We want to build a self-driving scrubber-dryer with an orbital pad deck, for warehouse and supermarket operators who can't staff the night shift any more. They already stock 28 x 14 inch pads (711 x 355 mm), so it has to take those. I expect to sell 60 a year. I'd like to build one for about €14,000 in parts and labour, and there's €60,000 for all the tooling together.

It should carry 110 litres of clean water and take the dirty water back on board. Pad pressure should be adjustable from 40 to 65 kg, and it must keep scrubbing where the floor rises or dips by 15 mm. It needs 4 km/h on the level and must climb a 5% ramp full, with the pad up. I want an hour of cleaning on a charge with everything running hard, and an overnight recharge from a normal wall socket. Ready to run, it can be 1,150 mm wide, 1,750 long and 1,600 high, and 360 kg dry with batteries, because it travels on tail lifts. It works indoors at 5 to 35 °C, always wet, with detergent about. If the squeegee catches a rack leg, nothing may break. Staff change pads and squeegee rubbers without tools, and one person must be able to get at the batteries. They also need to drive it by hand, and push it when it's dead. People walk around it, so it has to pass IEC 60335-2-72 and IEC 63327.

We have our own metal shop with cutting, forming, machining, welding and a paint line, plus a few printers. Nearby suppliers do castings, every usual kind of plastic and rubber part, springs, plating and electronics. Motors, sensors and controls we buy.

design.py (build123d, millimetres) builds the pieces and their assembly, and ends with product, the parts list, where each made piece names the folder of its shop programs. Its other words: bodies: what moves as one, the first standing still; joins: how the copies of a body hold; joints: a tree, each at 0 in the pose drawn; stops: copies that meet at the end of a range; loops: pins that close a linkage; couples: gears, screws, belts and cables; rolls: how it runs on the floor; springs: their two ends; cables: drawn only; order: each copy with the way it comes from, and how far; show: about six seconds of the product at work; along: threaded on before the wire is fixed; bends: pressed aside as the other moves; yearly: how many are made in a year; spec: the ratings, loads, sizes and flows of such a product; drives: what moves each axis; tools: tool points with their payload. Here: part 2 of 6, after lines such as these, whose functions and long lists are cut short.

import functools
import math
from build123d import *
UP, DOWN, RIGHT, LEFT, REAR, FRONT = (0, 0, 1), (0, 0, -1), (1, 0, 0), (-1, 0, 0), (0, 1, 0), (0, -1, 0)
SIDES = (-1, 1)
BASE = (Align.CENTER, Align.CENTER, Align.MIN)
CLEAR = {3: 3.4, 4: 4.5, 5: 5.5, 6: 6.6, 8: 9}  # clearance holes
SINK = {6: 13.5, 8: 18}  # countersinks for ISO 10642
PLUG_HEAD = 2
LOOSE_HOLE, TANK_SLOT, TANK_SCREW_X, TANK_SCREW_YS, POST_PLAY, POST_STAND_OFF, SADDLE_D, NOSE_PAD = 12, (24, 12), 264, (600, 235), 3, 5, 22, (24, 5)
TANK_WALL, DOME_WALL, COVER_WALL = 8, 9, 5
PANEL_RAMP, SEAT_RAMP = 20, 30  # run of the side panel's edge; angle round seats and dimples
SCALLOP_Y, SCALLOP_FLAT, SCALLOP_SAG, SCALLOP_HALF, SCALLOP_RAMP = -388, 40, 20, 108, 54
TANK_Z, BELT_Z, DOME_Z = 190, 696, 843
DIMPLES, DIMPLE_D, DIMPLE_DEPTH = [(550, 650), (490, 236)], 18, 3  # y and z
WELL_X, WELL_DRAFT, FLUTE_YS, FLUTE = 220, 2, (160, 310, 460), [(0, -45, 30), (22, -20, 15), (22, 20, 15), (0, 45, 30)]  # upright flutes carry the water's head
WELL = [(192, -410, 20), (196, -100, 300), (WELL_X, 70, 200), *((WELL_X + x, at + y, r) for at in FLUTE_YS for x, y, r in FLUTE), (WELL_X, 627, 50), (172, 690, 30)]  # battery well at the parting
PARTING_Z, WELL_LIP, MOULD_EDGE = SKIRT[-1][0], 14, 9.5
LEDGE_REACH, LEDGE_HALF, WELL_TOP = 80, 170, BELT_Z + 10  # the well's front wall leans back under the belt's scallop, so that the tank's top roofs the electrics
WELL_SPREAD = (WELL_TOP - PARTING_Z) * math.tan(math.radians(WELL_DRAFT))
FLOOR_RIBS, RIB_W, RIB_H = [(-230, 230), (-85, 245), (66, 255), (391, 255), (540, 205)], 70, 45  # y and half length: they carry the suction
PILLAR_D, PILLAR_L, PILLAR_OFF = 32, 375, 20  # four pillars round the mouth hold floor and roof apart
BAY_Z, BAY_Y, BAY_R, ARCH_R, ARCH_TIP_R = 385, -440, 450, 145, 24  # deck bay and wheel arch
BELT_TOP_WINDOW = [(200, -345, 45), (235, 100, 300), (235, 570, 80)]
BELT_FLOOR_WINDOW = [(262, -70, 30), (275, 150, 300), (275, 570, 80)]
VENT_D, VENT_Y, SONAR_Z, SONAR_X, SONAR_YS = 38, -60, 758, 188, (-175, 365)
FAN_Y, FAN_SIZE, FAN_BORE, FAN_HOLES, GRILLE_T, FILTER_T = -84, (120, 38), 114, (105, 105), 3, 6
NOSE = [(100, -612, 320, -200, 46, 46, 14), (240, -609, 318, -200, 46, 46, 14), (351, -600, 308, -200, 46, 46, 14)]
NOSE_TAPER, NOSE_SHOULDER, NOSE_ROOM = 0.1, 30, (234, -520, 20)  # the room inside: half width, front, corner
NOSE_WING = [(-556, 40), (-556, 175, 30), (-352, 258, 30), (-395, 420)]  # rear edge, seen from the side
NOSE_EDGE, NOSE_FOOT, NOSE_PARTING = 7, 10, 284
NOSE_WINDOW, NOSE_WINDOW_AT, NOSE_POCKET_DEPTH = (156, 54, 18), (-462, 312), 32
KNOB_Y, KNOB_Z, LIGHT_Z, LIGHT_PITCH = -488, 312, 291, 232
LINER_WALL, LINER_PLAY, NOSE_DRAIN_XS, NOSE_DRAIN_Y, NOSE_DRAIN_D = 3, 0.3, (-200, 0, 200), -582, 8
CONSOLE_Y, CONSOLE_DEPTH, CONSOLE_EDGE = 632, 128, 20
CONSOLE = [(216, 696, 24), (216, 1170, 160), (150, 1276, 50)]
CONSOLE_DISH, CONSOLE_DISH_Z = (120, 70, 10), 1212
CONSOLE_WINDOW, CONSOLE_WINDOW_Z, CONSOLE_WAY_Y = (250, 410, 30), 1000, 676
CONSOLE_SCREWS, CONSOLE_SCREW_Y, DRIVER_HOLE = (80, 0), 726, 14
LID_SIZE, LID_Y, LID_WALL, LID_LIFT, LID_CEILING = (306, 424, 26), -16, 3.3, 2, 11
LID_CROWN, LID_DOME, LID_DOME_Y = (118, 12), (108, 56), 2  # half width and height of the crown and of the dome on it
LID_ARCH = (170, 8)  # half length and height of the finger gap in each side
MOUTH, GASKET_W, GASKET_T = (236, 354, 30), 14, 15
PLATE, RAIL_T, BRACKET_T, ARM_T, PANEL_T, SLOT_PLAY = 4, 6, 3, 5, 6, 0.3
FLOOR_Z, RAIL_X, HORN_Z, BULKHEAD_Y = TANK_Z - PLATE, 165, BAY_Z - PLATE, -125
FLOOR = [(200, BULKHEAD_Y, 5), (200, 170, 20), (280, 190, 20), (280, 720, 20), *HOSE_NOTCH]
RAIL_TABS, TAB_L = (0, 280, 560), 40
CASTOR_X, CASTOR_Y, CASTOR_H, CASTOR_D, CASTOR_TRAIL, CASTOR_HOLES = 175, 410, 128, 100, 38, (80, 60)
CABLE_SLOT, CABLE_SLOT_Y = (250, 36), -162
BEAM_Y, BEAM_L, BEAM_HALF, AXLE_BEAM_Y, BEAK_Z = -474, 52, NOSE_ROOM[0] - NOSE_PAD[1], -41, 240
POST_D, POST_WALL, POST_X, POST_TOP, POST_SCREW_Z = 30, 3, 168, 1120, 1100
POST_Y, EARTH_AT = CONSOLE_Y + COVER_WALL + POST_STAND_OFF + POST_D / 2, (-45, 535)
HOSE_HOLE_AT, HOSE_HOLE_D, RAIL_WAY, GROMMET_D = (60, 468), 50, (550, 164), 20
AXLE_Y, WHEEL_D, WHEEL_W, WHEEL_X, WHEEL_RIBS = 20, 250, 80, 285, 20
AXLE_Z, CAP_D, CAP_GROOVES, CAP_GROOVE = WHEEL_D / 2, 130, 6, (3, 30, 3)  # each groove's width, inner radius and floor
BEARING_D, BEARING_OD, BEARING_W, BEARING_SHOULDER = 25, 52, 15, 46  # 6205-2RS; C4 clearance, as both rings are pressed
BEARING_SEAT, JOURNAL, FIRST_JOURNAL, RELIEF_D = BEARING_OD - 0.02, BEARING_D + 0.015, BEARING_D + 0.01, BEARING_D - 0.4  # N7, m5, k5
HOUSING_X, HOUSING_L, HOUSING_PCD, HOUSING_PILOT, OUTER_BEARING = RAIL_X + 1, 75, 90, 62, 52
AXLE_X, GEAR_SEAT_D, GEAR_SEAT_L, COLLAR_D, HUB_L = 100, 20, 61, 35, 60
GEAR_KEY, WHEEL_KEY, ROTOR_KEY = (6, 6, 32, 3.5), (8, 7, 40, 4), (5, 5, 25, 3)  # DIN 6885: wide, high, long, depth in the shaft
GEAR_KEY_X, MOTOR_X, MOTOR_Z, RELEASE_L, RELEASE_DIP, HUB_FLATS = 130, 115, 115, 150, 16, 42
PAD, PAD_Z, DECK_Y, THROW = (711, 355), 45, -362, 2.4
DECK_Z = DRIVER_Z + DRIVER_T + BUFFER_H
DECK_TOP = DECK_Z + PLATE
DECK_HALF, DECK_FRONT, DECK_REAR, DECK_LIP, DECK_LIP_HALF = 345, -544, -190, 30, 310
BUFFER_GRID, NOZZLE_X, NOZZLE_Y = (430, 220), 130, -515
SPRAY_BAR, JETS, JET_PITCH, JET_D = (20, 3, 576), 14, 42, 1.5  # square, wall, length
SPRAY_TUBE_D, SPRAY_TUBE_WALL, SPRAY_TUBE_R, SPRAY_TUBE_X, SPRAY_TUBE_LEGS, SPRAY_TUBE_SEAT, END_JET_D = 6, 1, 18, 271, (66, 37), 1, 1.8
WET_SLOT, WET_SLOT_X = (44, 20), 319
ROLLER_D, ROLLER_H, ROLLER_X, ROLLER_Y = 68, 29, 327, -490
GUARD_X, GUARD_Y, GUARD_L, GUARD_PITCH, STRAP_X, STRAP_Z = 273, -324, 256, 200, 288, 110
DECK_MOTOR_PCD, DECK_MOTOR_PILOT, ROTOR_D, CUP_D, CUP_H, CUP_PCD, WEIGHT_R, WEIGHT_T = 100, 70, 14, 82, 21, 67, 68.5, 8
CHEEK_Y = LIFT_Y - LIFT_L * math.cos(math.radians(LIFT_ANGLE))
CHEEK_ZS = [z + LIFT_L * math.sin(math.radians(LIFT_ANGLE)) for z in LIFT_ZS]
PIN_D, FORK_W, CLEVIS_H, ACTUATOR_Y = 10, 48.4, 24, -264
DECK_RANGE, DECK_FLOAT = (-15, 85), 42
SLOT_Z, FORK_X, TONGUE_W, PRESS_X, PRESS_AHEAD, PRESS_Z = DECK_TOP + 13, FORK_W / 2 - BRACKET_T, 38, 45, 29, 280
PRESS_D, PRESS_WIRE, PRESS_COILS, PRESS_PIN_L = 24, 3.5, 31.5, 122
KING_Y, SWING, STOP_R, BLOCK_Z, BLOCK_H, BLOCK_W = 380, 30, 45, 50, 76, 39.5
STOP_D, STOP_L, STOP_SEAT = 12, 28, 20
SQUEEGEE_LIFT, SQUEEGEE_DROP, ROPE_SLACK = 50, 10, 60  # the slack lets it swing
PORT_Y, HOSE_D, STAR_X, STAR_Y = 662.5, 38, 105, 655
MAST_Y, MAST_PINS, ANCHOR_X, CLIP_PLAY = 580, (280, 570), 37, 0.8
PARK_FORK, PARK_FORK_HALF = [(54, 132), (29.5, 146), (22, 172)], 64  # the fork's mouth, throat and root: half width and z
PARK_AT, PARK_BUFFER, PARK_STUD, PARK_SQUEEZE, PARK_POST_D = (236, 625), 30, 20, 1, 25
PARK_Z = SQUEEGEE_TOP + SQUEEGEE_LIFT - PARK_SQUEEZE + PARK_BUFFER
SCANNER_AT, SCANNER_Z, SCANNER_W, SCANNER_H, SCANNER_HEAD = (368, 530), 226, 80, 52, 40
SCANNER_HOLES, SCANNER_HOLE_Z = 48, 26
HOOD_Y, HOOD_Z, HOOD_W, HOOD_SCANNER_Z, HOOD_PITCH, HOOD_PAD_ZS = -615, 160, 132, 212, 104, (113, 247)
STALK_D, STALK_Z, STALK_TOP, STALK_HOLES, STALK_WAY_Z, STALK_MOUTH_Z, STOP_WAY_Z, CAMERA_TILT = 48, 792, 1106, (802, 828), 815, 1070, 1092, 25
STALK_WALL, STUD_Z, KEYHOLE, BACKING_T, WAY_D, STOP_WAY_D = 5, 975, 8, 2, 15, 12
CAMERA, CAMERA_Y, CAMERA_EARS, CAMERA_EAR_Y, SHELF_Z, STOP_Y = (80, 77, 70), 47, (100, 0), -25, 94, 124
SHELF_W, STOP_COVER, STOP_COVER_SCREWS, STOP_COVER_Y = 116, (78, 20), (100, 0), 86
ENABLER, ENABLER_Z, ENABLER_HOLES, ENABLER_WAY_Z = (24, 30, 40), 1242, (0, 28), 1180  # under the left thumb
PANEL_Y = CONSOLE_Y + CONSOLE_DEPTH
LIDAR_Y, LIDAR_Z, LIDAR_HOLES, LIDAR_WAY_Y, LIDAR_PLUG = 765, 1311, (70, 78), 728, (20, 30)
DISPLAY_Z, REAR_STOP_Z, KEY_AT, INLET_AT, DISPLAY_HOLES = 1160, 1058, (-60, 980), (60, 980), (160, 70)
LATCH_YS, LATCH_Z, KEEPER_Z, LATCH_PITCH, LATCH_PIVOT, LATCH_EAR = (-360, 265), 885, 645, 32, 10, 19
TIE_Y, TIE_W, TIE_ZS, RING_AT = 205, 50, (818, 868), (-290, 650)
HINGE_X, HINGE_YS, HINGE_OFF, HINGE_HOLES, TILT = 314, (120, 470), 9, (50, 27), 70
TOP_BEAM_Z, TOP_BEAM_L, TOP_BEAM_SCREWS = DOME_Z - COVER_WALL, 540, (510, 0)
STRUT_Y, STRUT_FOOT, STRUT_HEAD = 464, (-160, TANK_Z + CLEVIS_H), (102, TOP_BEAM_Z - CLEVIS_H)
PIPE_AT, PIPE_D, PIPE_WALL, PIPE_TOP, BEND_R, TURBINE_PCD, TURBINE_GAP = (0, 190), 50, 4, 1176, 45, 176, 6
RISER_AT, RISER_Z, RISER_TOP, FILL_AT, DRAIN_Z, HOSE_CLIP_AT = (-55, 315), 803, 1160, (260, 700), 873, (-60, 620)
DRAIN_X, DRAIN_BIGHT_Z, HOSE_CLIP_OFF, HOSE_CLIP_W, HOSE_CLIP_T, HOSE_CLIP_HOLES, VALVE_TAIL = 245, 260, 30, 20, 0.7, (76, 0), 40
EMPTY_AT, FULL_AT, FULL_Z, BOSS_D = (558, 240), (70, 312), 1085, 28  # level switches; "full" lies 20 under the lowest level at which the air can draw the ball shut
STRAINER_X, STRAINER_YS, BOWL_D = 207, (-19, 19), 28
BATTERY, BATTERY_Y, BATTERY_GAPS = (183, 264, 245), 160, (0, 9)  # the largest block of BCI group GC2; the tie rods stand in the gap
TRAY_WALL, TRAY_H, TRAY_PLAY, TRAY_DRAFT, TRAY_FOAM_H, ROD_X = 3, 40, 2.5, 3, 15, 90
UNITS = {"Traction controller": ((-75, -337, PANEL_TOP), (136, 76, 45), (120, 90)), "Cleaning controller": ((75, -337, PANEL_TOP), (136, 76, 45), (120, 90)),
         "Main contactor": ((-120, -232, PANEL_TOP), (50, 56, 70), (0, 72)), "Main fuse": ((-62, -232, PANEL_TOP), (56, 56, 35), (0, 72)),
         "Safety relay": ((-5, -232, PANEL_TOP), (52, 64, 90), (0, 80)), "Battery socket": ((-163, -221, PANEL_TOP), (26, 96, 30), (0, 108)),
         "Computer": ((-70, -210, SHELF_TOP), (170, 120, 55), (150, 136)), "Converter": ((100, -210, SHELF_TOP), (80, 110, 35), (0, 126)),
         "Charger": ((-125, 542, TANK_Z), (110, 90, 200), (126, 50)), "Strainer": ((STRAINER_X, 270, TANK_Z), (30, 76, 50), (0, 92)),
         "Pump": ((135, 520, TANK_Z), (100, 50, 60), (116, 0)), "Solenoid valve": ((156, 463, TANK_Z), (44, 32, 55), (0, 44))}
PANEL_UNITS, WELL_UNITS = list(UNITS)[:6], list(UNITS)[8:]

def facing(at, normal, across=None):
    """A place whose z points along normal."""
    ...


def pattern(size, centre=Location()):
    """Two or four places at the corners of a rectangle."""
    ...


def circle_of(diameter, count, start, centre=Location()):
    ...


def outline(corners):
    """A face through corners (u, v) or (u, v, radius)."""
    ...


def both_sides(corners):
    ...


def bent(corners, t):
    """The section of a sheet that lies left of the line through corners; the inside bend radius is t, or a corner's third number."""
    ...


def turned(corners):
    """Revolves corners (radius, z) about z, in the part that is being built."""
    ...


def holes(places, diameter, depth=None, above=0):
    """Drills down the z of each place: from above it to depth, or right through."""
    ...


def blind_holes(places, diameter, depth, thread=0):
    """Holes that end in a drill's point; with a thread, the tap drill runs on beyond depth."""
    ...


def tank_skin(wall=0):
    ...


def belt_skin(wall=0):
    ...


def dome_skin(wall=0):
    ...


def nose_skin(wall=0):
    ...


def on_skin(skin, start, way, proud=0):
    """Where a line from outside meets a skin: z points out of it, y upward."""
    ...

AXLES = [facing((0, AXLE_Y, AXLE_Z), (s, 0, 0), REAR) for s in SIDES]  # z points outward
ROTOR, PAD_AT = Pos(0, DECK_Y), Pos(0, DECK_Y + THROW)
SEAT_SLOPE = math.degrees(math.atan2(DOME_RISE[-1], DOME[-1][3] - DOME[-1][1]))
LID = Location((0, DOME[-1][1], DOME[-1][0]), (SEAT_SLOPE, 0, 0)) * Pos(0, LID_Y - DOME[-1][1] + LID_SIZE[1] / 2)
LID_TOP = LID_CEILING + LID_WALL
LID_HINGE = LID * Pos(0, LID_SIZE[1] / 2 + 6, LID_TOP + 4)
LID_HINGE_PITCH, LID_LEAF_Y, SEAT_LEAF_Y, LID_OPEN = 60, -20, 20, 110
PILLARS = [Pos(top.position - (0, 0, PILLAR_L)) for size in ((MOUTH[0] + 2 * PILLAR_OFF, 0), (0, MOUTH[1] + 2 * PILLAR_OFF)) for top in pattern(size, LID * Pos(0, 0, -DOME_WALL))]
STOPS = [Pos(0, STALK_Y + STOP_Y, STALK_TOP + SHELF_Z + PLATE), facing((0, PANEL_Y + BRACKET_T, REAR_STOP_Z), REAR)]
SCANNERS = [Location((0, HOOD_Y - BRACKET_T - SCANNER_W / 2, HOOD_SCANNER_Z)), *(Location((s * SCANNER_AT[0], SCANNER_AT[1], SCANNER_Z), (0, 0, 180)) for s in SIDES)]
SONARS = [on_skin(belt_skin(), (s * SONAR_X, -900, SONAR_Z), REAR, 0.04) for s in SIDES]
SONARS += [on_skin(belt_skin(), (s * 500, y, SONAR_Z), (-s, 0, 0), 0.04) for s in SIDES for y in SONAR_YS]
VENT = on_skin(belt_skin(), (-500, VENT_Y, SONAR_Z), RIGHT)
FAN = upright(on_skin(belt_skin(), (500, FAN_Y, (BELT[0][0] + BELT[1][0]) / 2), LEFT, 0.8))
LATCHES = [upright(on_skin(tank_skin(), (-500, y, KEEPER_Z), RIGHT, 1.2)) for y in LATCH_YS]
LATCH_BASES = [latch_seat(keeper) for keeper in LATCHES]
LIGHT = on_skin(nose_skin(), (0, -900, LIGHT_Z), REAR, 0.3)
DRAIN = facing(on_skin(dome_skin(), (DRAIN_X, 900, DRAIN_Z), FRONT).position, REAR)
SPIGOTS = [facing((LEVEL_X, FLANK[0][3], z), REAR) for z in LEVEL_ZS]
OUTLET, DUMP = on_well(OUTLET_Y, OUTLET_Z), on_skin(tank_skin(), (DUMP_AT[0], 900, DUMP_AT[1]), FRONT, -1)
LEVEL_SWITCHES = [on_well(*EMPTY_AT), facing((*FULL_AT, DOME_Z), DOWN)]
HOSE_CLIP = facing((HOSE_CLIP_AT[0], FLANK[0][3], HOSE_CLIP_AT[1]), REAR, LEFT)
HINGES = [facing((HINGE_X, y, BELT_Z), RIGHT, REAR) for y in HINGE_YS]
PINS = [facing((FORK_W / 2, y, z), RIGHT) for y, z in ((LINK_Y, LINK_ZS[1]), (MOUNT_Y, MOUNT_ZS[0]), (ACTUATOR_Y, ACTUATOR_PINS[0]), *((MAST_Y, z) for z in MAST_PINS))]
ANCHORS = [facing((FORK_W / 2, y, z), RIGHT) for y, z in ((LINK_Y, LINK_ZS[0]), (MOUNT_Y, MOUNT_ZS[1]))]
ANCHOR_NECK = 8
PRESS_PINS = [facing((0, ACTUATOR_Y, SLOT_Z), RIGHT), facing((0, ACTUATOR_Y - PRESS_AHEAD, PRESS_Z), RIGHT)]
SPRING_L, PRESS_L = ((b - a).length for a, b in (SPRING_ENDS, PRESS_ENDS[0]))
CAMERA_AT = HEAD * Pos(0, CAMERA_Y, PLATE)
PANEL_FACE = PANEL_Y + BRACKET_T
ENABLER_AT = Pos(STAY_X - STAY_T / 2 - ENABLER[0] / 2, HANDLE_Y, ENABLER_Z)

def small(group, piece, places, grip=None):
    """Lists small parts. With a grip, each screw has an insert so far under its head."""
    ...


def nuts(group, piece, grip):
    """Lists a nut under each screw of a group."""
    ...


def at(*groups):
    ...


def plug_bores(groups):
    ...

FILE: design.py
small("camera", "Button screw M5x10", pattern(CAMERA_EARS, CAMERA_AT * Pos(0, CAMERA_EAR_Y, PLATE)))
small("stop cover", "Tapping screw", pattern(STOP_COVER_SCREWS, STOPS[0] * Pos(0, STOP_COVER_Y - STOP_Y)))
small("turbine", "Cap screw M6x25", circle_of(TURBINE_PCD, 3, 30, facing((*PIPE_AT, DOME_Z - 15), DOWN)), 15)
small("seat hinge", "Button screw M5x10", pattern((LID_HINGE_PITCH, 0), LID_HINGE * Pos(0, SEAT_LEAF_Y, -LID_TOP - 2)), 2)
small("lid hinge", "Button screw M5x12", pattern((LID_HINGE_PITCH, 0), LID_HINGE * Pos(0, LID_LEAF_Y, -2)))
nuts("lid hinge", "Lock nut M5", 2 + LID_WALL)
for leaf, way in (("tank leaves", -1), ("belt leaves", 1)):
    small(leaf, "Button screw M6x12", [p for h in HINGES for p in pattern((HINGE_HOLES[0], 0), h * Pos(0, way * HINGE_HOLES[1], BRACKET_T - HINGE_OFF))], BRACKET_T)
small("keepers", "Button screw M5x10", [p for latch in LATCHES for p in pattern((LATCH_PITCH, 0), latch * Pos(0, 0, 2))], 2)
small("latch bases", "Button screw M5x10", [p for base in LATCH_BASES for p in pattern((LATCH_PITCH, 0), base * Pos(0, 0, 2))], 2)
small("hose ring", "Button screw M5x10", [Pos(*RING_AT, BELT_Z + 2)], 2)
small("hose clip", "Button screw M6x12", pattern(HOSE_CLIP_HOLES, HOSE_CLIP * Pos(0, 0, HOSE_CLIP_T)), HOSE_CLIP_T)
small("console", "Washer screw M8x20", pattern(CONSOLE_SCREWS, Pos(0, CONSOLE_SCREW_Y, BELT_Z + COVER_WALL)), COVER_WALL)
small("control panel", "Button screw M6x12", [facing((s * 144, PANEL_FACE, z), REAR) for s in SIDES for z in (785, 990, 1150)], BRACKET_T)
small("display", "Cap screw M4x10", pattern(DISPLAY_HOLES, facing((0, PANEL_Y, DISPLAY_Z), FRONT)))
small("enabler", "Cap screw M4x30", pattern(ENABLER_HOLES, ENABLER_AT * facing((-ENABLER[0] / 2, 0, 0), LEFT)))
small("lidar", "Cap screw M5x12", pattern(LIDAR_HOLES, facing((0, LIDAR_Y, LIDAR_Z - BRACKET_T), DOWN)))
for group, scanner, t in zip(("front scanner", "right scanner", "left scanner"), SCANNERS, (BRACKET_T, ARM_T, ARM_T)):
    small(group, f"Button screw M5x{t + 7}", pattern((SCANNER_HOLES, 0), scanner * facing((0, SCANNER_W / 2 + t, -SCANNER_HOLE_Z), REAR)))
small("scanner bracket", "Button screw M6x12", pattern((HOOD_PITCH, 0), facing((0, HOOD_Y - BRACKET_T, 200), FRONT)), BRACKET_T)
small("hood", "Cap screw M5x12", [SCANNERS[0] * facing((s * (SCANNER_W / 2 + 5), 0, -SCANNER_HOLE_Z), (s, 0, 0)) for s in SIDES])
small("light", "Button screw M5x12", pattern((LIGHT_PITCH, 0), LIGHT * Pos(0, 0, 5)), 5)
small("clips", "E clip", [pin * Pos(0, 0, -FORK_W - CLIP_PLAY - 1.05) for pin in PINS + ANCHORS])
small("press clips", "E clip", [pin * facing((0, 0, s * (FORK_X + RAIL_T + CLIP_PLAY + 0.05)), (0, 0, s)) for pin in PRESS_PINS for s in SIDES])
TANK_INSERTS = ("tank rear", "tank middle", "tank front", "tank leaves", "keepers", "hose ring", "hose clip", "console")
BELT_INSERTS, NOSE_INSERTS, CONSOLE_INSERTS = ("ties", "belt leaves"), ("scanner bracket", "light"), ("control panel",)
DOME_INSERTS = ("dome", "top beam", "tie tops", "turbine", "seat hinge", "latch bases", "stud")


# Moulded pieces

def sharp_edges(body):
    faces = {}
    for face in body.faces():
        for edge in face.edges():
            faces.setdefault(edge, []).append(face)
    return [edge for edge, pair in faces.items() if pair[0].normal_at(edge @ 0.5).get_angle(pair[-1].normal_at(edge @ 0.5)) > 45]


def plug_seats(groups, wall):
    """Each thread lies in a closed plug of the wall's own plastic, which is spin-welded all round into a countersunk hole: it seals, and bears over 2 kN"""
    for spots, diameter in plug_bores(groups):
        with Locations(*spots):
            CounterSinkHole(diameter / 2, diameter / 2 + PLUG_HEAD, depth=wall + 3, counter_sink_angle=90)


def seat(place, width, height, depth, wall):
    """A flat with ramps all round: with a depth below it a pad to add, with a negative one a recess to cut."""
    def section(z, grown):
        corner = 8 + grown
        return place * Pos(0, 0, z - wall) * outline(both_sides([(width / 2 + grown, -height / 2 - grown, corner), (width / 2 + grown, height / 2 + grown, corner)]))

    grown = -math.copysign(wall, depth) * math.tan(math.radians(SEAT_RAMP / 2))
    return Solid.make_loft([section(0, grown).wire(), section(-depth, grown + abs(depth) / math.tan(math.radians(SEAT_RAMP))).wire()], ruled=True)


def hinge_seats(wall):  # in line on tank and belt
    return [seat(hinge * Pos(0, 0, -HINGE_OFF), 88, 84, -22, wall) for hinge in HINGES]


def well_section(share, wall):
    """The well's outline at a share of its height over the parting; the middle of its front is bowed back."""
    def bowed(point):
        u, reach = max(-1, min(point.X / LEDGE_HALF, 1)), share * LEDGE_REACH
        normal = Vector(8 * reach * (1 - u ** 4) * u ** 3, LEDGE_HALF).normalized()
        return point + (0, wall + reach * (1 - u ** 4) ** 2) - normal * wall

    front, *others = offset(outline(both_sides(WELL)), share * WELL_SPREAD + wall, mode=Mode.PRIVATE).edges().sort_by(Axis.Y)
    bow = Edge.make_spline([bowed(front @ (k / 20)) for k in range(21)], tangents=[front % 0] * 2, parameters=[front.length * k / 20 for k in range(21)], scale=False)
    return Pos(0, 0, PARTING_Z + share * (WELL_TOP - PARTING_Z)) * Wire([bow, *others])


def well_core(wall):  # drafted from the parting both ways
    with BuildPart() as core:
        with BuildSketch(Plane.XY.offset(PARTING_Z)):
            add(outline(both_sides(WELL)))
            offset(amount=wall)
        extrude(amount=TANK_Z - 10 - PARTING_Z)
        draft(core.faces().filter_by(Axis.Z, reverse=True), Plane.XY.offset(PARTING_Z), WELL_DRAFT)
        add(Solid.make_loft([well_section(share, wall) for share in (0, 1)], ruled=True))
    return core.part


@functools.cache
def tank_body(wall=0):
    """The solution tank as it leaves the mould; with a wall, the room inside it."""
    with BuildPart() as tank:
        add(tank_skin(wall))
        add(well_core(wall), mode=Mode.SUBTRACT)
        fillet([edge for face in tank.faces().filter_by(Axis.Z) for rim in face.inner_wires() for edge in rim.edges()], WELL_LIP - wall)
        with BuildSketch(Plane.YZ) as bay:  # deck bay and wheel arch
            with Locations((BAY_Y, BAY_Z - BAY_R)):
                Circle(BAY_R + wall)
                Rectangle(300, BAY_R + wall, align=(Align.MAX, Align.MIN))
            with Locations((AXLE_Y, AXLE_Z)):
                Circle(ARCH_R + wall)
            fillet(bay.vertices().sort_by_distance((AXLE_Y - ARCH_R, 2 * AXLE_Z))[0], ARCH_TIP_R - wall)
        extrude(amount=400, both=True, mode=Mode.SUBTRACT)
        fillet(sharp_edges(tank.part), max(MOULD_EDGE - wall, 3.5))
        add([seat(latch, LATCH_PITCH + 20, 32, 5, wall) for latch in LATCHES])
        dimples = [seat(on_skin(tank_skin(), (s * 500, y, z), (-s, 0, 0), -DIMPLE_DEPTH), DIMPLE_D, DIMPLE_D, -DIMPLE_DEPTH - 2, wall) for s in SIDES for y, z in DIMPLES]
        add([*dimples, *hinge_seats(wall), seat(DUMP, 64, 64, -4, wall)], mode=Mode.SUBTRACT)
    return tank.part


TANK_PORTS = [([OUTLET, *SPIGOTS], 16), ([Pos(*FILL_AT, BELT_Z), DUMP], 50), (LEVEL_SWITCHES[:1], BOSS_D)]  # for spin-welded fittings


def make_solution_tank():
    with BuildPart() as tank:
        add(tank_body())
        add(tank_body(TANK_WALL), mode=Mode.SUBTRACT)
        plug_seats(TANK_INSERTS, TANK_WALL)
        for spots, diameter in TANK_PORTS:
            holes(spots, diameter, TANK_WALL + 3, above=2)
    return tank.part


@functools.cache
def belt_body(wall=0):
    """The belt as it leaves the mould; with a wall, the room inside it."""
    with BuildPart() as belt:
        add(belt_skin(wall))
        add(seat(FAN, FAN_SIZE[0] + 4, FAN_SIZE[0] + 4, 2.5, wall))
        add(hinge_seats(wall), mode=Mode.SUBTRACT)
    return belt.part


def make_belt():
    with BuildPart() as belt:
        add(belt_body())
        add(belt_body(COVER_WALL), mode=Mode.SUBTRACT)
        plug_seats(BELT_INSERTS, COVER_WALL)
        for window, z in ((BELT_TOP_WINDOW, DOME_Z), (BELT_FLOOR_WINDOW, BELT_Z)):
            with BuildSketch(Plane.XY.offset(z)):
                add(outline(both_sides(window)))
            extrude(amount=COVER_WALL + 2, both=True, mode=Mode.SUBTRACT)
        holes(SONARS, 24.5, 12, above=2)
        holes(at("sonars"), 2.3, 14)
        holes([VENT], VENT_D, 9, above=2)  # the turbine's exhaust
        holes([FAN], FAN_BORE, COVER_WALL + 2)
        holes(pattern(FAN_HOLES, FAN), CLEAR[5], COVER_WALL + 2)
        holes(at("dome", "top beam"), CLEAR[8], 10, above=1)
        holes(at("computer tray"), CLEAR[5], 7)
        holes(at("stalk"), CLEAR[5], 11)
        holes([facing((0, SCALLOP_Y, STALK_WAY_Z), FRONT)], WAY_D, 8, above=2)
    return belt.part


def floor_ribs(wall=0):
    with BuildPart() as ribs:
        with BuildSketch(Plane.XY.offset(DOME_Z)):
            for y, half in FLOOR_RIBS:
                with Locations((0, y)):
                    RectangleRounded(2 * (half + wall), RIB_W + 2 * wall, 28 + wall)
        extrude(amount=RIB_H + wall, taper=8)
        fillet(ribs.edges().group_by(Axis.Z)[-1], 12 + wall)
    return ribs.part


@functools.cache
def dome_body(wall=0):
    """The recovery tank as it leaves the mould; with a wall, the room inside it."""
    with BuildPart() as tank:
        add(dome_skin(wall))
        add(floor_ribs(wall), mode=Mode.SUBTRACT)
        fillet([edge for face in tank.faces().filter_by(Axis.Z) for rim in face.inner_wires() for edge in rim.edges()], WELL_LIP - wall)
    return tank.part


FLOOR_PORTS = [(facing((x, y, DOME_Z), DOWN), d) for (x, y, *_), d in ((PIPE_AT, PIPE_D), (RISER_AT, HOSE_D), (FULL_AT, BOSS_D), *((p.position, PILLAR_D) for p in PILLARS))]  # each is welded shut


def make_recovery_tank():
    with BuildPart() as tank:
        add(dome_body())
        add(dome_body(DOME_WALL), mode=Mode.SUBTRACT)
        plug_seats(DOME_INSERTS, DOME_WALL)
        with BuildSketch(Plane(LID)):  # mouth
            RectangleRounded(*MOUTH)
        extrude(amount=DOME_WALL + 2, both=True, mode=Mode.SUBTRACT)
        for place, diameter in FLOOR_PORTS:
            holes([place], diameter, RIB_H + DOME_WALL + 3)
        holes([DRAIN], HOSE_D, 25, above=15)
    return tank.part


def make_tank_pillar():  # pushed up against the roof and welded into the floor
    with BuildPart() as pillar:
        Cylinder(PILLAR_D / 2, PILLAR_L + 10, align=BASE)
        split(bisect_by=Plane(Location((0, 0, PILLAR_L), (SEAT_SLOPE, 0, 0))), keep=Keep.BOTTOM)
    return pillar.part


@functools.cache
def nose_body(wall=0):
    """The double-walled nose cover as it leaves the mould; with a wall, the room inside it."""
    half, front, corner = NOSE_ROOM
    with BuildPart() as nose:
        add(nose_skin(wall))
        with BuildSketch(Plane.XY.offset(50)):  # room for the deck's motor
            with Locations((0, front - wall)):
                RectangleRounded(2 * (half + wall), 600, corner + wall, align=(Align.CENTER, Align.MIN))
        extrude(amount=400, mode=Mode.SUBTRACT)
        with BuildSketch(Plane.YZ):
            add(outline([*NOSE_WING, (0, NOSE_WING[-1][1]), (0, NOSE_WING[0][1])]))
            offset(amount=wall)
        extrude(amount=400, both=True, mode=Mode.SUBTRACT)
        fillet([edge for edge in sharp_edges(nose.part) if edge.bounding_box().min.Z < NOSE[-1][0] + NOSE_SHOULDER - wall - 0.5], max(NOSE_EDGE - wall, 3))
        add([seat(facing((0, HOOD_Y, sum(HOOD_PAD_ZS) / 2), FRONT), HOOD_W + 8, HOOD_PAD_ZS[1] - HOOD_PAD_ZS[0], 9, wall), seat(LIGHT, LIGHT_PITCH + 26, 36, 6, wall)])
    return nose.part


NOSE_WAYS = [facing((0, HOOD_Y, HOOD_SCANNER_Z - SCANNER_HOLE_Z + 14), FRONT), facing((0, LIGHT.position.Y, LIGHT_Z), FRONT)]  # cables of scanner and light
HEAD_ROOMS, HEAD_ROOM_D = [facing(place.position, FRONT) for place in at("front scanner")], 12  # for the heads of the scanner's screws
NOSE_POCKETS = [Plane((s * (NOSE_ROOM[0] + 56), *NOSE_WINDOW_AT), x_dir=REAR, z_dir=(s, 0, 0)) for s in SIDES]
NOSE_DRAINS = [facing((x, NOSE_DRAIN_Y, NOSE[0][0] - NOSE_FOOT), DOWN) for x in NOSE_DRAIN_XS]  # at the double wall's lowest edge


def make_nose_cover():
    with BuildPart() as nose:
        add(nose_body())
        add(nose_body(COVER_WALL), mode=Mode.SUBTRACT)
        plug_seats(NOSE_INSERTS, COVER_WALL)
        for pocket in NOSE_POCKETS:  # for the pockets' liners
            with BuildSketch(pocket):
                RectangleRounded(*NOSE_WINDOW)
            extrude(amount=-NOSE_POCKET_DEPTH, mode=Mode.SUBTRACT)
        holes([facing((s * NOSE_ROOM[0], KNOB_Y, KNOB_Z), (s, 0, 0)) for s in SIDES], LOOSE_HOLE, 2, above=8)
        holes(NOSE_DRAINS, NOSE_DRAIN_D, COVER_WALL + 3, above=1)
        holes(NOSE_WAYS, 16, 100, above=2)
        holes(HEAD_ROOMS, HEAD_ROOM_D, COVER_WALL + 2)
    return nose.part


def pocket_liner(s):
    """A knob's pocket, closed all round. The knob clamps it; the cover's mould draws upward and can't form it"""
    floor = Plane((s * (NOSE_ROOM[0] + COVER_WALL), *NOSE_WINDOW_AT), x_dir=REAR, z_dir=(s, 0, 0))
    rim = Plane(on_skin(nose_skin(), (s * 500, *NOSE_WINDOW_AT), (-s, 0, 0)))
    with BuildPart() as liner:
        for inset, mode in ((0, Mode.ADD), (LINER_WALL, Mode.SUBTRACT)):
            with BuildSketch(floor.offset(inset)):
                RectangleRounded(*NOSE_WINDOW)
                offset(amount=-LINER_PLAY - inset)
            extrude(amount=80, mode=mode)
        fillet(liner.faces().filter_by(Axis.X).sort_by(Axis(floor.origin, floor.z_dir))[1].edges(), 8)
        split(bisect_by=rim, keep=Keep.BOTTOM)
        fillet(liner.faces().filter_by(rim)[0].inner_wires()[0].edges(), LINER_WALL - 1)
        holes([facing((0, KNOB_Y, KNOB_Z), RIGHT)], LOOSE_HOLE)
    return liner.part


def make_right_pocket_liner():
    return pocket_liner(-1)


def make_left_pocket_liner():
    return pocket_liner(1)


@functools.cache
def console_body(wall=0):
    """The console as it leaves the mould; with a wall, the room inside it."""
    width, height, depth = CONSOLE_DISH
    with BuildPart() as console:
        with BuildSketch(Plane.XZ.offset(-CONSOLE_Y - wall)):
            add(outline(both_sides(CONSOLE)))
            offset(amount=-wall)
        extrude(amount=2 * wall - CONSOLE_DEPTH)
        fillet([edge for face in console.faces().filter_by(Axis.Y) for edge in face.edges()], CONSOLE_EDGE - wall)
        for run, y in ((-2 * depth, CONSOLE_Y - 1), (0.5 * wall, CONSOLE_Y + depth + wall)):  # dish behind the lid
            with BuildSketch(Plane.XZ.offset(-y)):
                with Locations((0, CONSOLE_DISH_Z - 12)):
                    spread = 2 * depth * (run < 0) + 0.25 * wall + 2 * wall * (run < 0)
                    RectangleRounded(width - 40 + 2 * spread, height - 40 + 2 * spread, 8 + spread)
        loft(mode=Mode.SUBTRACT)
    return console.part


POST_WAYS = pattern((2 * POST_X, 0), facing((0, POST_Y, BELT_Z), DOWN))
DRIVER_WAYS = pattern(CONSOLE_SCREWS, Pos(0, CONSOLE_SCREW_Y, CONSOLE[2][1]))  # plugged, under the lidar


def make_console():
    with BuildPart() as console:
        add(console_body())
        add(console_body(COVER_WALL), mode=Mode.SUBTRACT)
        plug_seats(CONSOLE_INSERTS, COVER_WALL)
        with BuildSketch(Plane.XZ.offset(-PANEL_Y)):
            with Locations((0, CONSOLE_WINDOW_Z)):
                RectangleRounded(*CONSOLE_WINDOW)
        extrude(amount=COVER_WALL + 2, both=True, mode=Mode.SUBTRACT)
        holes(at("console"), LOOSE_HOLE, 7, above=1)
        holes(DRIVER_WAYS, DRIVER_HOLE, 8)
        holes([facing((0, CONSOLE_WAY_Y, BELT_Z), DOWN)], 40, 8)  # harness
        holes([Pos(0, LIDAR_WAY_Y, CONSOLE[2][1])], 10, 8)
        holes(POST_WAYS, POST_D + 2 * POST_PLAY, CONSOLE_EDGE)
        with Locations(*at("posts")):
            CounterSinkHole(CLEAR[6] / 2, SINK[6] / 2, depth=COVER_WALL + 1, counter_sink_angle=90)
    return console.part

@functools.cache
def lid_body(wall=0, below=0):
    """The lid's inside, or with a wall its outside."""
    width, length, corner = LID_SIZE
    with BuildPart() as lid:
        with BuildSketch(Plane.XY.offset(LID_LIFT - below)):
            grown = wall - LID_WALL + below * math.tan(math.radians(5))
            RectangleRounded(width + 2 * grown, length + 2 * grown, corner + grown)
        extrude(amount=LID_CEILING - LID_LIFT + below + wall, taper=5)
        fillet(lid.edges().group_by(Axis.Z)[-1], 5 + wall)
        half, high = LID_CROWN
        radius = (half ** 2 + high ** 2) / (2 * high)
        with BuildPart(mode=Mode.PRIVATE) as crown:  # a shallow barrel with round ends
            reach = MOUTH[1] / 2 - half
            with BuildSketch(Plane.XY.offset(LID_CEILING + high - radius)):
                SlotCenterToCenter(2 * reach, 2 * (radius + wall), rotation=90)
                split(bisect_by=Plane.YZ)
            revolve(axis=Axis((0, 0, LID_CEILING + high - radius), FRONT), revolution_arc=180)
            split(bisect_by=Plane.XY.offset(LID_CEILING + wall - 2))
        add(crown.part)
        half, high = LID_DOME
        radius = (half ** 2 + high ** 2) / (2 * high)
        with BuildPart(mode=Mode.PRIVATE) as dome:
            with Locations((0, LID_DOME_Y, LID_CEILING + high - radius)):
                Sphere(radius + wall)
            split(bisect_by=Plane.XY.offset(LID_CEILING - 1))
        add(dome.part)
    return lid.part


LID_HOLES = [LID.inverse() * place for place in at("lid hinge")]
LID_ARCH_R = (LID_ARCH[0] ** 2 + LID_ARCH[1] ** 2) / (2 * LID_ARCH[1])


def make_lid():
    with BuildPart() as lid:
        add(lid_body(LID_WALL))
        add(lid_body(0, 1), mode=Mode.SUBTRACT)
        with BuildSketch(Plane.YZ):
            with Locations((0, LID_LIFT + LID_ARCH[1] - LID_ARCH_R)):
                Circle(LID_ARCH_R)
        extrude(amount=LID_SIZE[0], both=True, mode=Mode.SUBTRACT)
        holes(LID_HOLES, CLEAR[5], 8)
    return lid.part


def make_lid_gasket():
    with BuildPart() as gasket:
        with BuildSketch():
            RectangleRounded(MOUTH[0] + 4 + 2 * GASKET_W, MOUTH[1] + 4 + 2 * GASKET_W, MOUTH[2] + 2 + GASKET_W)
            RectangleRounded(MOUTH[0] + 4, MOUTH[1] + 4, MOUTH[2] + 2, mode=Mode.SUBTRACT)
        extrude(amount=GASKET_T)
    return gasket.part


@functools.cache
def tray_body(wall=0, beyond=0):
    """The battery tray's inside, or with a wall its outside."""
    with BuildPart() as tray:
        with BuildSketch(Plane.XY.offset(TRAY_WALL - wall)):
            RectangleRounded(*(2 * (size + TRAY_PLAY + wall) + gap for size, gap in zip(BATTERY, BATTERY_GAPS)), 6 + wall)
        extrude(amount=TRAY_H - TRAY_WALL + wall + beyond, taper=-TRAY_DRAFT)
        fillet(tray.edges().group_by(Axis.Z)[0], 4 + wall)
    return tray.part


def make_battery_tray():
    with BuildPart() as tray:
        add(tray_body(TRAY_WALL))
        add(tray_body(0, 1), mode=Mode.SUBTRACT)
        holes(pattern((2 * ROD_X, 0)), CLEAR[8])
    return tray.part


def make_tray_foam():  # wedged round the largest blocks; it takes up the play of smaller ones
    with BuildPart() as foam:
        add(tray_body())
        split(bisect_by=Plane.XY.offset(TRAY_H - TRAY_FOAM_H))
        Box(*(2 * size + gap for size, gap in zip(BATTERY, BATTERY_GAPS)), TRAY_H, align=BASE, mode=Mode.SUBTRACT)
    return foam.part


# Chassis: a weldment

HOSE_HOLES = pattern((2 * HOSE_HOLE_AT[0], 0), Pos(0, HOSE_HOLE_AT[1], FLOOR_Z))


def tank_slots(screws):
    with BuildSketch() as slots:
        with Locations(*(tuple(screw.position)[:2] for screw in screws)):
            SlotOverall(*TANK_SLOT, rotation=90)
    extrude(slots.sketch, amount=BAY_Z, mode=Mode.SUBTRACT)


def make_floor_plate():
    with BuildPart() as plate:
        with BuildSketch():
            add(outline(both_sides(FLOOR)))
            with Locations(*((s * (RAIL_X + RAIL_T / 2), y) for s in SIDES for y in RAIL_TABS)):
                Rectangle(RAIL_T + SLOT_PLAY, TAB_L + SLOT_PLAY, mode=Mode.SUBTRACT)
            with Locations((0, MAST_Y - 4)):  # the lift rope swings here
                SlotOverall(70, 32, mode=Mode.SUBTRACT)
        extrude(amount=PLATE)
        holes(at("tank rear"), LOOSE_HOLE)
        tank_slots(at("tank middle"))
        holes(at("battery rods"), CLEAR[8])
        holes(at(*WELL_UNITS), 4)
        holes(at("chassis earth"), CLEAR[5])
        holes(HOSE_HOLES, HOSE_HOLE_D)  # hoses and scanner cables
        holes([Pos(UNITS["Strainer"][0]) * Pos(0, y) for y in STRAINER_YS], BOWL_D + 2)  # its bowl and tap are reached from outside
    return plate.part


def make_side_rail():
    castor_top, beak = CASTOR_H + RAIL_T, NOSE_ROOM[1] + 0.2  # the beak is the nose cover's datum
    with BuildPart() as rail:
        with BuildSketch(Plane.YZ):
            add(outline([(715, FLOOR_Z), (BULKHEAD_Y, FLOOR_Z), (BULKHEAD_Y, HORN_Z, 6), (beak, HORN_Z, 3), (beak, BEAK_Z, 5), (beak + 28, BEAK_Z, 8), (beak + 42, 341, 20),
                         (-300, 312, 50), (-172, 298, 15), (-172, 135, 20),
                         (-60, 62, 30), (100, 62, 30), (320, castor_top, 50), (500, castor_top, 50), (715, 162, 10)]))
            with Locations(*((y, FLOOR_Z) for y in RAIL_TABS)):
                Rectangle(TAB_L, 2 * PLATE - 1)
        extrude(amount=RAIL_T)
        holes(AXLES[1:], HOUSING_PILOT + 0.4)
        holes([facing((0, *RAIL_WAY), RIGHT)], GROMMET_D)  # scanner cable
        holes(at("left housing"), CLEAR[8])
        holes(at("rail pivots")[:2], 8)
    return rail.part


def make_axle_beam():  # takes the wheels' overhung load from rail to rail
    with BuildPart() as beam:
        with BuildSketch(Plane.XZ):
            add(outline(both_sides([(RAIL_X, 66), (RAIL_X, FLOOR_Z)])))
            with Locations((0, 139)):  # motor cables and hoses
                RectangleRounded(170, 78, 20, mode=Mode.SUBTRACT)
        extrude(amount=RAIL_T)
    return beam.part


POST = (POST_D, POST_WALL, POST_TOP - TANK_Z)
POST_HOLE = facing((0, -POST_D / 2, POST_SCREW_Z - TANK_Z), FRONT)


def make_console_post():  # carries the handle's load down to the chassis
    with BuildPart() as post:
        add(tube(*POST))
        holes([POST_HOLE], 6)
    return post.part


def make_castor_plate():
    with BuildPart() as plate:
        with BuildSketch():
            add(outline(both_sides([(45, 314, 15), (75, 340, 15), (232, 340, 10), (232, 486, 10), (112, 486, 10), (40, 412, 15)])))
            with Locations((0, KING_Y)):  # the swing stop runs in this slot
                SlotArc(Edge.make_circle(STOP_R, start_angle=270 - SWING + 0.4, end_angle=270 + SWING - 0.4), STOP_D + 0.6, mode=Mode.SUBTRACT)
        extrude(amount=RAIL_T)
        holes(at("right castor", "left castor"), CLEAR[8])
        holes([Pos(0, KING_Y)], 12)
    return plate.part


def make_bulkhead():
    with BuildPart() as bulkhead:
        with BuildSketch(Plane.YZ):
            add(bent([(BULKHEAD_Y + PLATE, TANK_Z), (BULKHEAD_Y + PLATE, BAY_Z), (-304, BAY_Z)], PLATE))
        extrude(amount=RAIL_X + RAIL_T + 6, both=True)
        with BuildSketch(Plane.XY.offset(BAY_Z)):
            with Locations((0, CABLE_SLOT_Y)):
                SlotOverall(*CABLE_SLOT)
        extrude(amount=-PLATE, mode=Mode.SUBTRACT)
        holes(at("power panel"), 4)
        holes(at(*PANEL_UNITS, "standoffs"), 6)  # room for the tips of the panel's screws
    return bulkhead.part


def make_nose_beam():
    half, drop = BEAM_HALF, KNOB_Z - 20
    with BuildPart() as beam:
        with BuildSketch(Plane.XZ.offset(-BEAM_Y)):
            add(bent([(half, drop), (half, BAY_Z), (-half, BAY_Z), (-half, drop)], PLATE))
        extrude(amount=BEAM_L / 2, both=True)
        fillet(beam.edges().filter_by(Axis.X).group_by(Axis.Z)[0], 10)
        tank_slots(at("tank front"))
        holes([facing((0, KNOB_Y, KNOB_Z), RIGHT)], CLEAR[8])
    return beam.part


def fork(height):
    """The section of a channel that takes a pinned eye."""
    return bent([(-FORK_W / 2, height), (-FORK_W / 2, 0), (FORK_W / 2, 0), (FORK_W / 2, height)], BRACKET_T)


def make_clevis():
    with BuildPart() as clevis:
        with BuildSketch(Plane.YZ):
            add(fork(CLEVIS_H + 15))
        extrude(amount=23, both=True)
        with BuildSketch(Plane.XZ):
            add(outline(both_sides([(23, 0), (23, 10), (9, CLEVIS_H + 12, 8)])))
        extrude(amount=FORK_W, both=True, mode=Mode.INTERSECT)
        holes([facing((0, 0, CLEVIS_H), REAR)], PIN_D + 0.2)
    return clevis.part


def make_top_beam():  # leads the gas spring's force to both side walls of the top
    with BuildPart() as beam:
        with BuildSketch(Plane.YZ):
            add(fork(CLEVIS_H + 12), rotation=180)
        extrude(amount=TOP_BEAM_L / 2, both=True)
        holes([facing((STRUT_HEAD[0], 0, -CLEVIS_H), FRONT)], 8.4, FORK_W)
        holes(pattern(TOP_BEAM_SCREWS), CLEAR[8])
    return beam.part


def make_strut_lug():
    with BuildPart() as lug:
        with BuildSketch():
            add(outline(both_sides([(25, -CLEVIS_H), (13, 14, 10)])))
        extrude(amount=-RAIL_T)
        holes([Location()], 8.4)
    return lug.part


def make_mast():
    low, high = (z - TANK_Z for z in MAST_PINS)
    with BuildPart() as mast:
        with BuildSketch():
            with Locations(Location((0, 23), (0, 0, 180))):
                add(fork(39))
        extrude(amount=high + 18)
        holes([facing((0, 0, high), RIGHT)], PIN_D + 0.2)
        with BuildSketch(Plane.YZ):  # guides the actuator's rod
            bottom, top = low - SQUEEGEE_DROP - ROPE_SLACK - 4, low + SQUEEGEE_LIFT + 4
            SlotCenterPoint((0, (bottom + top) / 2), (0, bottom), PIN_D + 0.4)
        extrude(amount=FORK_W, both=True, mode=Mode.SUBTRACT)
    return mast.part


def make_centring_fork():
    mouth, throat, root = PARK_FORK
    with BuildPart() as plate:
        with BuildSketch(Plane.XZ):
            add(outline(both_sides([(PARK_FORK_HALF, FLOOR_Z), (PARK_FORK_HALF, mouth[1], 4), (*mouth, 6), (*throat, 10), (*root, 4)])))
        extrude(amount=RAIL_T / 2, both=True)
    return plate.part


PARK_POST_L, PARK_THREAD = FLOOR_Z - PARK_Z, PARK_STUD + 3


def make_buffer_post():
    with BuildPart() as post:
        Cylinder(PARK_POST_D / 2, PARK_POST_L, align=BASE)
        blind_holes([facing((0, 0, 0), DOWN)], 8, PARK_THREAD, thread=8)
    return post.part


def scanner_arm(s):
    x, guard = SCANNER_AT[0], SCANNER_Z - SCANNER_H - SCANNER_HEAD - 6
    with BuildPart() as arm:
        with BuildSketch(Plane.YZ):
            add(bent([(-ARM_T, SCANNER_Z), (-ARM_T, guard), (SCANNER_W + 8, guard)], ARM_T))
        extrude(amount=500, both=True)
        with BuildSketch(Plane.XZ):
            web = [(x + 40, SCANNER_Z, 3), (x - 42, SCANNER_Z, 3), (x - 78, FLOOR_Z, 5), (215, FLOOR_Z), (215, guard + 26, 5), (x - 85, guard + 12), (x - 85, guard - 1), (x + 48, guard - 1),
                   (x + 48, guard + 12), (x - 5, guard + 16, 4), (x - 5, SCANNER_Z - SCANNER_H, 4), (x + 40, SCANNER_Z - SCANNER_H, 3)]
            add(outline([(s * c[0], *c[1:]) for c in web]))
        extrude(amount=100, both=True, mode=Mode.INTERSECT)
        fillet(arm.edges().filter_by(Axis.Z).group_by(Axis.Y)[-1], 40)
        holes(pattern((SCANNER_HOLES, 0), facing((s * x, 0, SCANNER_Z - SCANNER_HOLE_Z), FRONT)), CLEAR[5])
    return arm.part


def make_right_scanner_arm():
    return scanner_arm(-1)


def make_left_scanner_arm():
    return scanner_arm(1)


# Traction

HOUSING_PROFILE = [(BEARING_OD / 2 + 0.5, 0), (HOUSING_PILOT / 2 - 0.5, 0), (HOUSING_PILOT / 2, 0.5), (HOUSING_PILOT / 2, 5), (55, 5), (55, 15), (35, 15), (35, HOUSING_L - 1), (34, HOUSING_L),
                   (BEARING_OD / 2 + 0.5, HOUSING_L), (BEARING_SEAT / 2, HOUSING_L - 0.5), (BEARING_SEAT / 2, OUTER_BEARING), (BEARING_SHOULDER / 2, OUTER_BEARING),
                   (BEARING_SHOULDER / 2, BEARING_W), (BEARING_SEAT / 2, BEARING_W), (BEARING_SEAT / 2, 0.5)]


def make_axle_housing():
    with BuildPart() as housing:
        turned(HOUSING_PROFILE)
        holes(circle_of(HOUSING_PCD, 4, 45), CLEAR[8])
    return housing.part


CLIP_GROOVE = (23.9, 1.5)  # for a DIN 471 clip; 0.2 wider than its standard, to take up both bearings' widths
COLLAR_Z, WHEEL_SEAT_Z = HOUSING_X + OUTER_BEARING + BEARING_W - AXLE_X, WHEEL_X - HUB_L / 2 - AXLE_X
AXLE_L, CLIP_Z = WHEEL_SEAT_Z + HUB_L - 2, HOUSING_X - AXLE_X
RELIEF_ZS = (CLIP_Z + BEARING_W + 3, CLIP_Z + OUTER_BEARING - 3)
AXLE_PROFILE = [(0, 0), (GEAR_SEAT_D / 2 - 1, 0), (GEAR_SEAT_D / 2 - 0.02, 1), (GEAR_SEAT_D / 2 - 0.02, GEAR_SEAT_L), (BEARING_D / 2 - 0.5, GEAR_SEAT_L), (FIRST_JOURNAL / 2, GEAR_SEAT_L + 0.5),
                (FIRST_JOURNAL / 2, RELIEF_ZS[0]), (JOURNAL / 2, RELIEF_ZS[1]), (JOURNAL / 2, COLLAR_Z), (COLLAR_D / 2 - 1, COLLAR_Z), (COLLAR_D / 2, COLLAR_Z + 1), (COLLAR_D / 2, WHEEL_SEAT_Z - 0.5), (COLLAR_D / 2 - 0.5, WHEEL_SEAT_Z),
                (BEARING_D / 2 - 0.02, WHEEL_SEAT_Z), (BEARING_D / 2 - 0.02, AXLE_L - 1), (BEARING_D / 2 - 1, AXLE_L), (0, AXLE_L)]
AXLE_THREADS, KEY_TIGHT = (14, 21), 0.03  # the key seats are P9
AXLE_KEYS = [(GEAR_KEY, GEAR_SEAT_D, GEAR_KEY_X - AXLE_X), (WHEEL_KEY, BEARING_D, WHEEL_X - AXLE_X)]


def key_seat(key, diameter, z):
    """The floor of a key's seat in a shaft along z: it looks toward +x."""
    return Location(Plane((diameter / 2 - key[3], 0, z), x_dir=UP, z_dir=RIGHT))


def keyed_bore(key, diameter):
    """Cuts a bore along z with a keyway toward +x."""
    Cylinder(diameter / 2, 600, mode=Mode.SUBTRACT)
    Box(diameter / 2 + key[1] - key[3] + 0.3, key[0] + 0.04, 600, align=(Align.MIN, Align.CENTER, Align.CENTER), mode=Mode.SUBTRACT)


def make_axle():
    with BuildPart() as axle:
        turned(AXLE_PROFILE)
        for diameter, low, high in ((CLIP_GROOVE[0], CLIP_Z - CLIP_GROOVE[1], CLIP_Z), (RELIEF_D, *RELIEF_ZS)):
            with BuildSketch(Plane.XY.offset(low)):
                Circle(BEARING_D)
                Circle(diameter / 2, mode=Mode.SUBTRACT)
            extrude(amount=high - low, mode=Mode.SUBTRACT)
        for key, diameter, z in AXLE_KEYS:
            with BuildSketch(Plane(key_seat(key, diameter, z))):
                SlotOverall(key[2], key[0] - KEY_TIGHT)
            extrude(amount=key[1], mode=Mode.SUBTRACT)
        blind_holes([Pos(0, 0, AXLE_L)], 8, AXLE_THREADS[1], thread=8)
        blind_holes([facing((0, 0, 0), DOWN)], 8, AXLE_THREADS[0], thread=8)
    return axle.part


SPACER_L = OUTER_BEARING - BEARING_W
SPACER_PROFILE = [(12.6, 0), (16, 0), (16, SPACER_L), (13.6, SPACER_L), (12.6, SPACER_L - 1)]


def make_bearing_spacer():  # backs the outer bearing's inner ring while the axle is pressed in
    with BuildPart() as spacer:
        turned(SPACER_PROFILE)
    return spacer.part


CAP_PROFILE = [(CLEAR[8] / 2, 0), (CAP_D / 2, 0), (CAP_D / 2, 4), (24, 11), (9, 11), (CLEAR[8] / 2, 6.5)]


def make_wheel_cap():
    with BuildPart() as cap:
        turned(CAP_PROFILE)
        width, inner, floor = CAP_GROOVE
        with BuildSketch(Plane.XY.offset(floor)):
            with PolarLocations(CAP_D / 2, CAP_GROOVES, 30):
                SlotCenterToCenter(CAP_D - 2 * inner, width)
        extrude(amount=10, mode=Mode.SUBTRACT)
    return cap.part


# Deck

def make_deck_plate():
    with BuildPart() as plate:
        with BuildSketch(Plane.YZ):
            add(bent([(DECK_REAR, -DECK_LIP), (DECK_REAR, PLATE), (DECK_FRONT, PLATE), (DECK_FRONT, -DECK_LIP)], PLATE))
        extrude(amount=400, both=True)
        with BuildSketch():
            ear = ROLLER_X + 24
            add(outline(both_sides([(DECK_LIP_HALF, DECK_FRONT - 1), (DECK_LIP_HALF, ROLLER_Y - 24, 4), (ear, ROLLER_Y - 24, 22), (ear, ROLLER_Y + 22, 20), (DECK_HALF, ROLLER_Y + 36, 10),
                                    (DECK_HALF, DECK_REAR - 14, 6), (DECK_LIP_HALF, DECK_REAR - 14, 4), (DECK_LIP_HALF, DECK_REAR + 1)])))
            with Locations(*((s * (RAIL_X + RAIL_T / 2), CHEEK_Y) for s in SIDES)):
                Rectangle(RAIL_T + SLOT_PLAY, TAB_L + SLOT_PLAY, mode=Mode.SUBTRACT)
            with Locations((0, ACTUATOR_Y)):  # the actuator's pin and the springs dip through here
                RectangleRounded(PRESS_PIN_L + 8, TONGUE_W + SLOT_PLAY, 5, mode=Mode.SUBTRACT)
        extrude(amount=50, both=True, mode=Mode.INTERSECT)
        holes([ROTOR], DECK_MOTOR_PILOT + 0.4)
        holes(at("deck motor"), CLEAR[6])
        holes(at("buffer tops"), CLEAR[8])
        holes(at("deck rollers"), 8.2)
        holes(at("guards"), CLEAR[5])
        holes(pattern((2 * NOZZLE_X, 0), Pos(0, NOZZLE_Y)), 10.5)
        holes([Pos(0, 0, -DECK_Z) * place for place in at("pad straps")], 4, 9)
    return plate.part


def make_deck_cheek():
    top = CHEEK_ZS[1] - DECK_TOP
    with BuildPart() as cheek:
        with BuildSketch(Plane.YZ):
            add(outline(both_sides([(TAB_L / 2, 0.5 - PLATE), (TAB_L / 2, 0), (50, 0), (50, 12, 10), (14, top + 16, 14)])))
        extrude(amount=RAIL_T)
        holes([facing((0, 0, z - DECK_TOP), RIGHT) for z in CHEEK_ZS], 8)
    return cheek.part


def make_slot_plate():
    front, half, foot = -PRESS_AHEAD - 9, TONGUE_W / 2, SLOT_Z - DECK_FLOAT - 12
    with BuildPart() as plate:
        with BuildSketch(Plane.YZ):
            add(outline([(-half, foot, 10), (half, foot, 10), (half, DECK_TOP), (50, DECK_TOP), (50, DECK_TOP + 12, 10), (front + 20, PRESS_Z + 12, 9), (front, PRESS_Z + 12, 9), (front, DECK_TOP), (-half, DECK_TOP)]))
            with Locations((0, SLOT_Z - DECK_FLOAT / 2)):
                SlotOverall(DECK_FLOAT + PIN_D, PIN_D + 0.4, rotation=90, mode=Mode.SUBTRACT)
        extrude(amount=RAIL_T)
        holes([facing((0, -PRESS_AHEAD, PRESS_Z), RIGHT)], PIN_D + 0.2)
    return plate.part


PRESS_PIN_PROFILE = [(0, -PRESS_PIN_L / 2), (PIN_D / 2 - 0.8, -PRESS_PIN_L / 2), (PIN_D / 2, 0.8 - PRESS_PIN_L / 2), (PIN_D / 2, PRESS_PIN_L / 2), (0, PRESS_PIN_L / 2)]  # drawn bar, h9
PRESS_PIN_GROOVES = [(8, s * middle - width / 2, width) for middle, width in ((FORK_X + RAIL_T + CLIP_PLAY + 0.55, 1.1), (PRESS_X, PRESS_D + 2)) for s in SIDES]  # clips, and the springs' hooks


def make_spring_pin():
    return grooved_pin(PRESS_PIN_PROFILE, PRESS_PIN_GROOVES)


def hooked_spring(diameter, wire, length):
    """The room of an extension spring; its pins lie along y."""
    with BuildPart() as spring:
        add(tube(diameter, wire, length))
        holes([facing((0, 0, length / 2 + s * (length - wire - ANCHOR_NECK) / 2), REAR) for s in SIDES], ANCHOR_NECK)
    return spring.part


def make_deck_spring():  # 4.8 N/mm: 30 N at rest, 230 N at the slots' end
    return hooked_spring(PRESS_D, PRESS_WIRE, PRESS_L)


SPRAY_INLETS = pattern((2 * NOZZLE_X, 0), Pos(0, 0, SPRAY_BAR[0] / 2))
SPRAY_JETS = [facing(((k - (JETS - 1) / 2) * JET_PITCH, -SPRAY_BAR[0] / 2, 0), FRONT) for k in range(JETS)]
END_JETS = [facing((s * SPRAY_TUBE_X, SPRAY_BAR[0] / 2, 0), REAR, (s, 0, 0)) for s in SIDES]
WET_SLOTS = pattern((2 * WET_SLOT_X, 0), Pos(0, NOZZLE_Y + SPRAY_BAR[0] / 2 - SPRAY_TUBE_SEAT + SPRAY_TUBE_LEGS[0] - DECK_Y))


def make_spray_bar():  # its jets spread on the deck's front lip, and the water falls along the pad's leading edge
    side, wall, length = SPRAY_BAR
    with BuildPart() as bar:
        with BuildSketch(Plane.YZ):
            RectangleRounded(side, side, wall)
            Rectangle(side - 2 * wall, side - 2 * wall, mode=Mode.SUBTRACT)
        extrude(amount=length / 2, both=True)
        holes(SPRAY_INLETS, 10, wall + 1)  # M10 x 1
        holes(SPRAY_JETS, JET_D, wall + 1)
        holes(END_JETS, END_JET_D, wall + 1)  # they meter the tubes
        blind_holes(END_JETS, SPRAY_TUBE_D + 0.1, SPRAY_TUBE_SEAT)
    return bar.part


def make_spray_tube():
    back, out = SPRAY_TUBE_LEGS
    with BuildPart() as part:
        with BuildLine() as path:
            FilletPolyline((0, 0, 0), (0, 0, back), (out, 0, back), radius=SPRAY_TUBE_R)
        with BuildSketch():
            Circle(SPRAY_TUBE_D / 2)
            Circle(SPRAY_TUBE_D / 2 - SPRAY_TUBE_WALL, mode=Mode.SUBTRACT)
        sweep(path=path.wire())
    return part.part


def make_deck_guard():
    with BuildPart() as guard:
        with BuildSketch(Plane.XZ):
            add(bent([(-11, 0), (14, 0), (26, 12), (DECK_HALF - GUARD_X + 5, 12, 8), (DECK_HALF - GUARD_X + 5, -40)], 2))
        extrude(amount=GUARD_L / 2, both=True)
        holes(pattern((0, GUARD_PITCH)), CLEAR[5])
    return guard.part


def make_pad_strap():
    with BuildPart() as strap:
        with BuildSketch():
            with Locations((0, -16)):
                RectangleRounded(40, 64, 3)
        extrude(amount=3)
        holes(pattern((20, 0), Pos(0, -6)), CLEAR[4])
    return strap.part
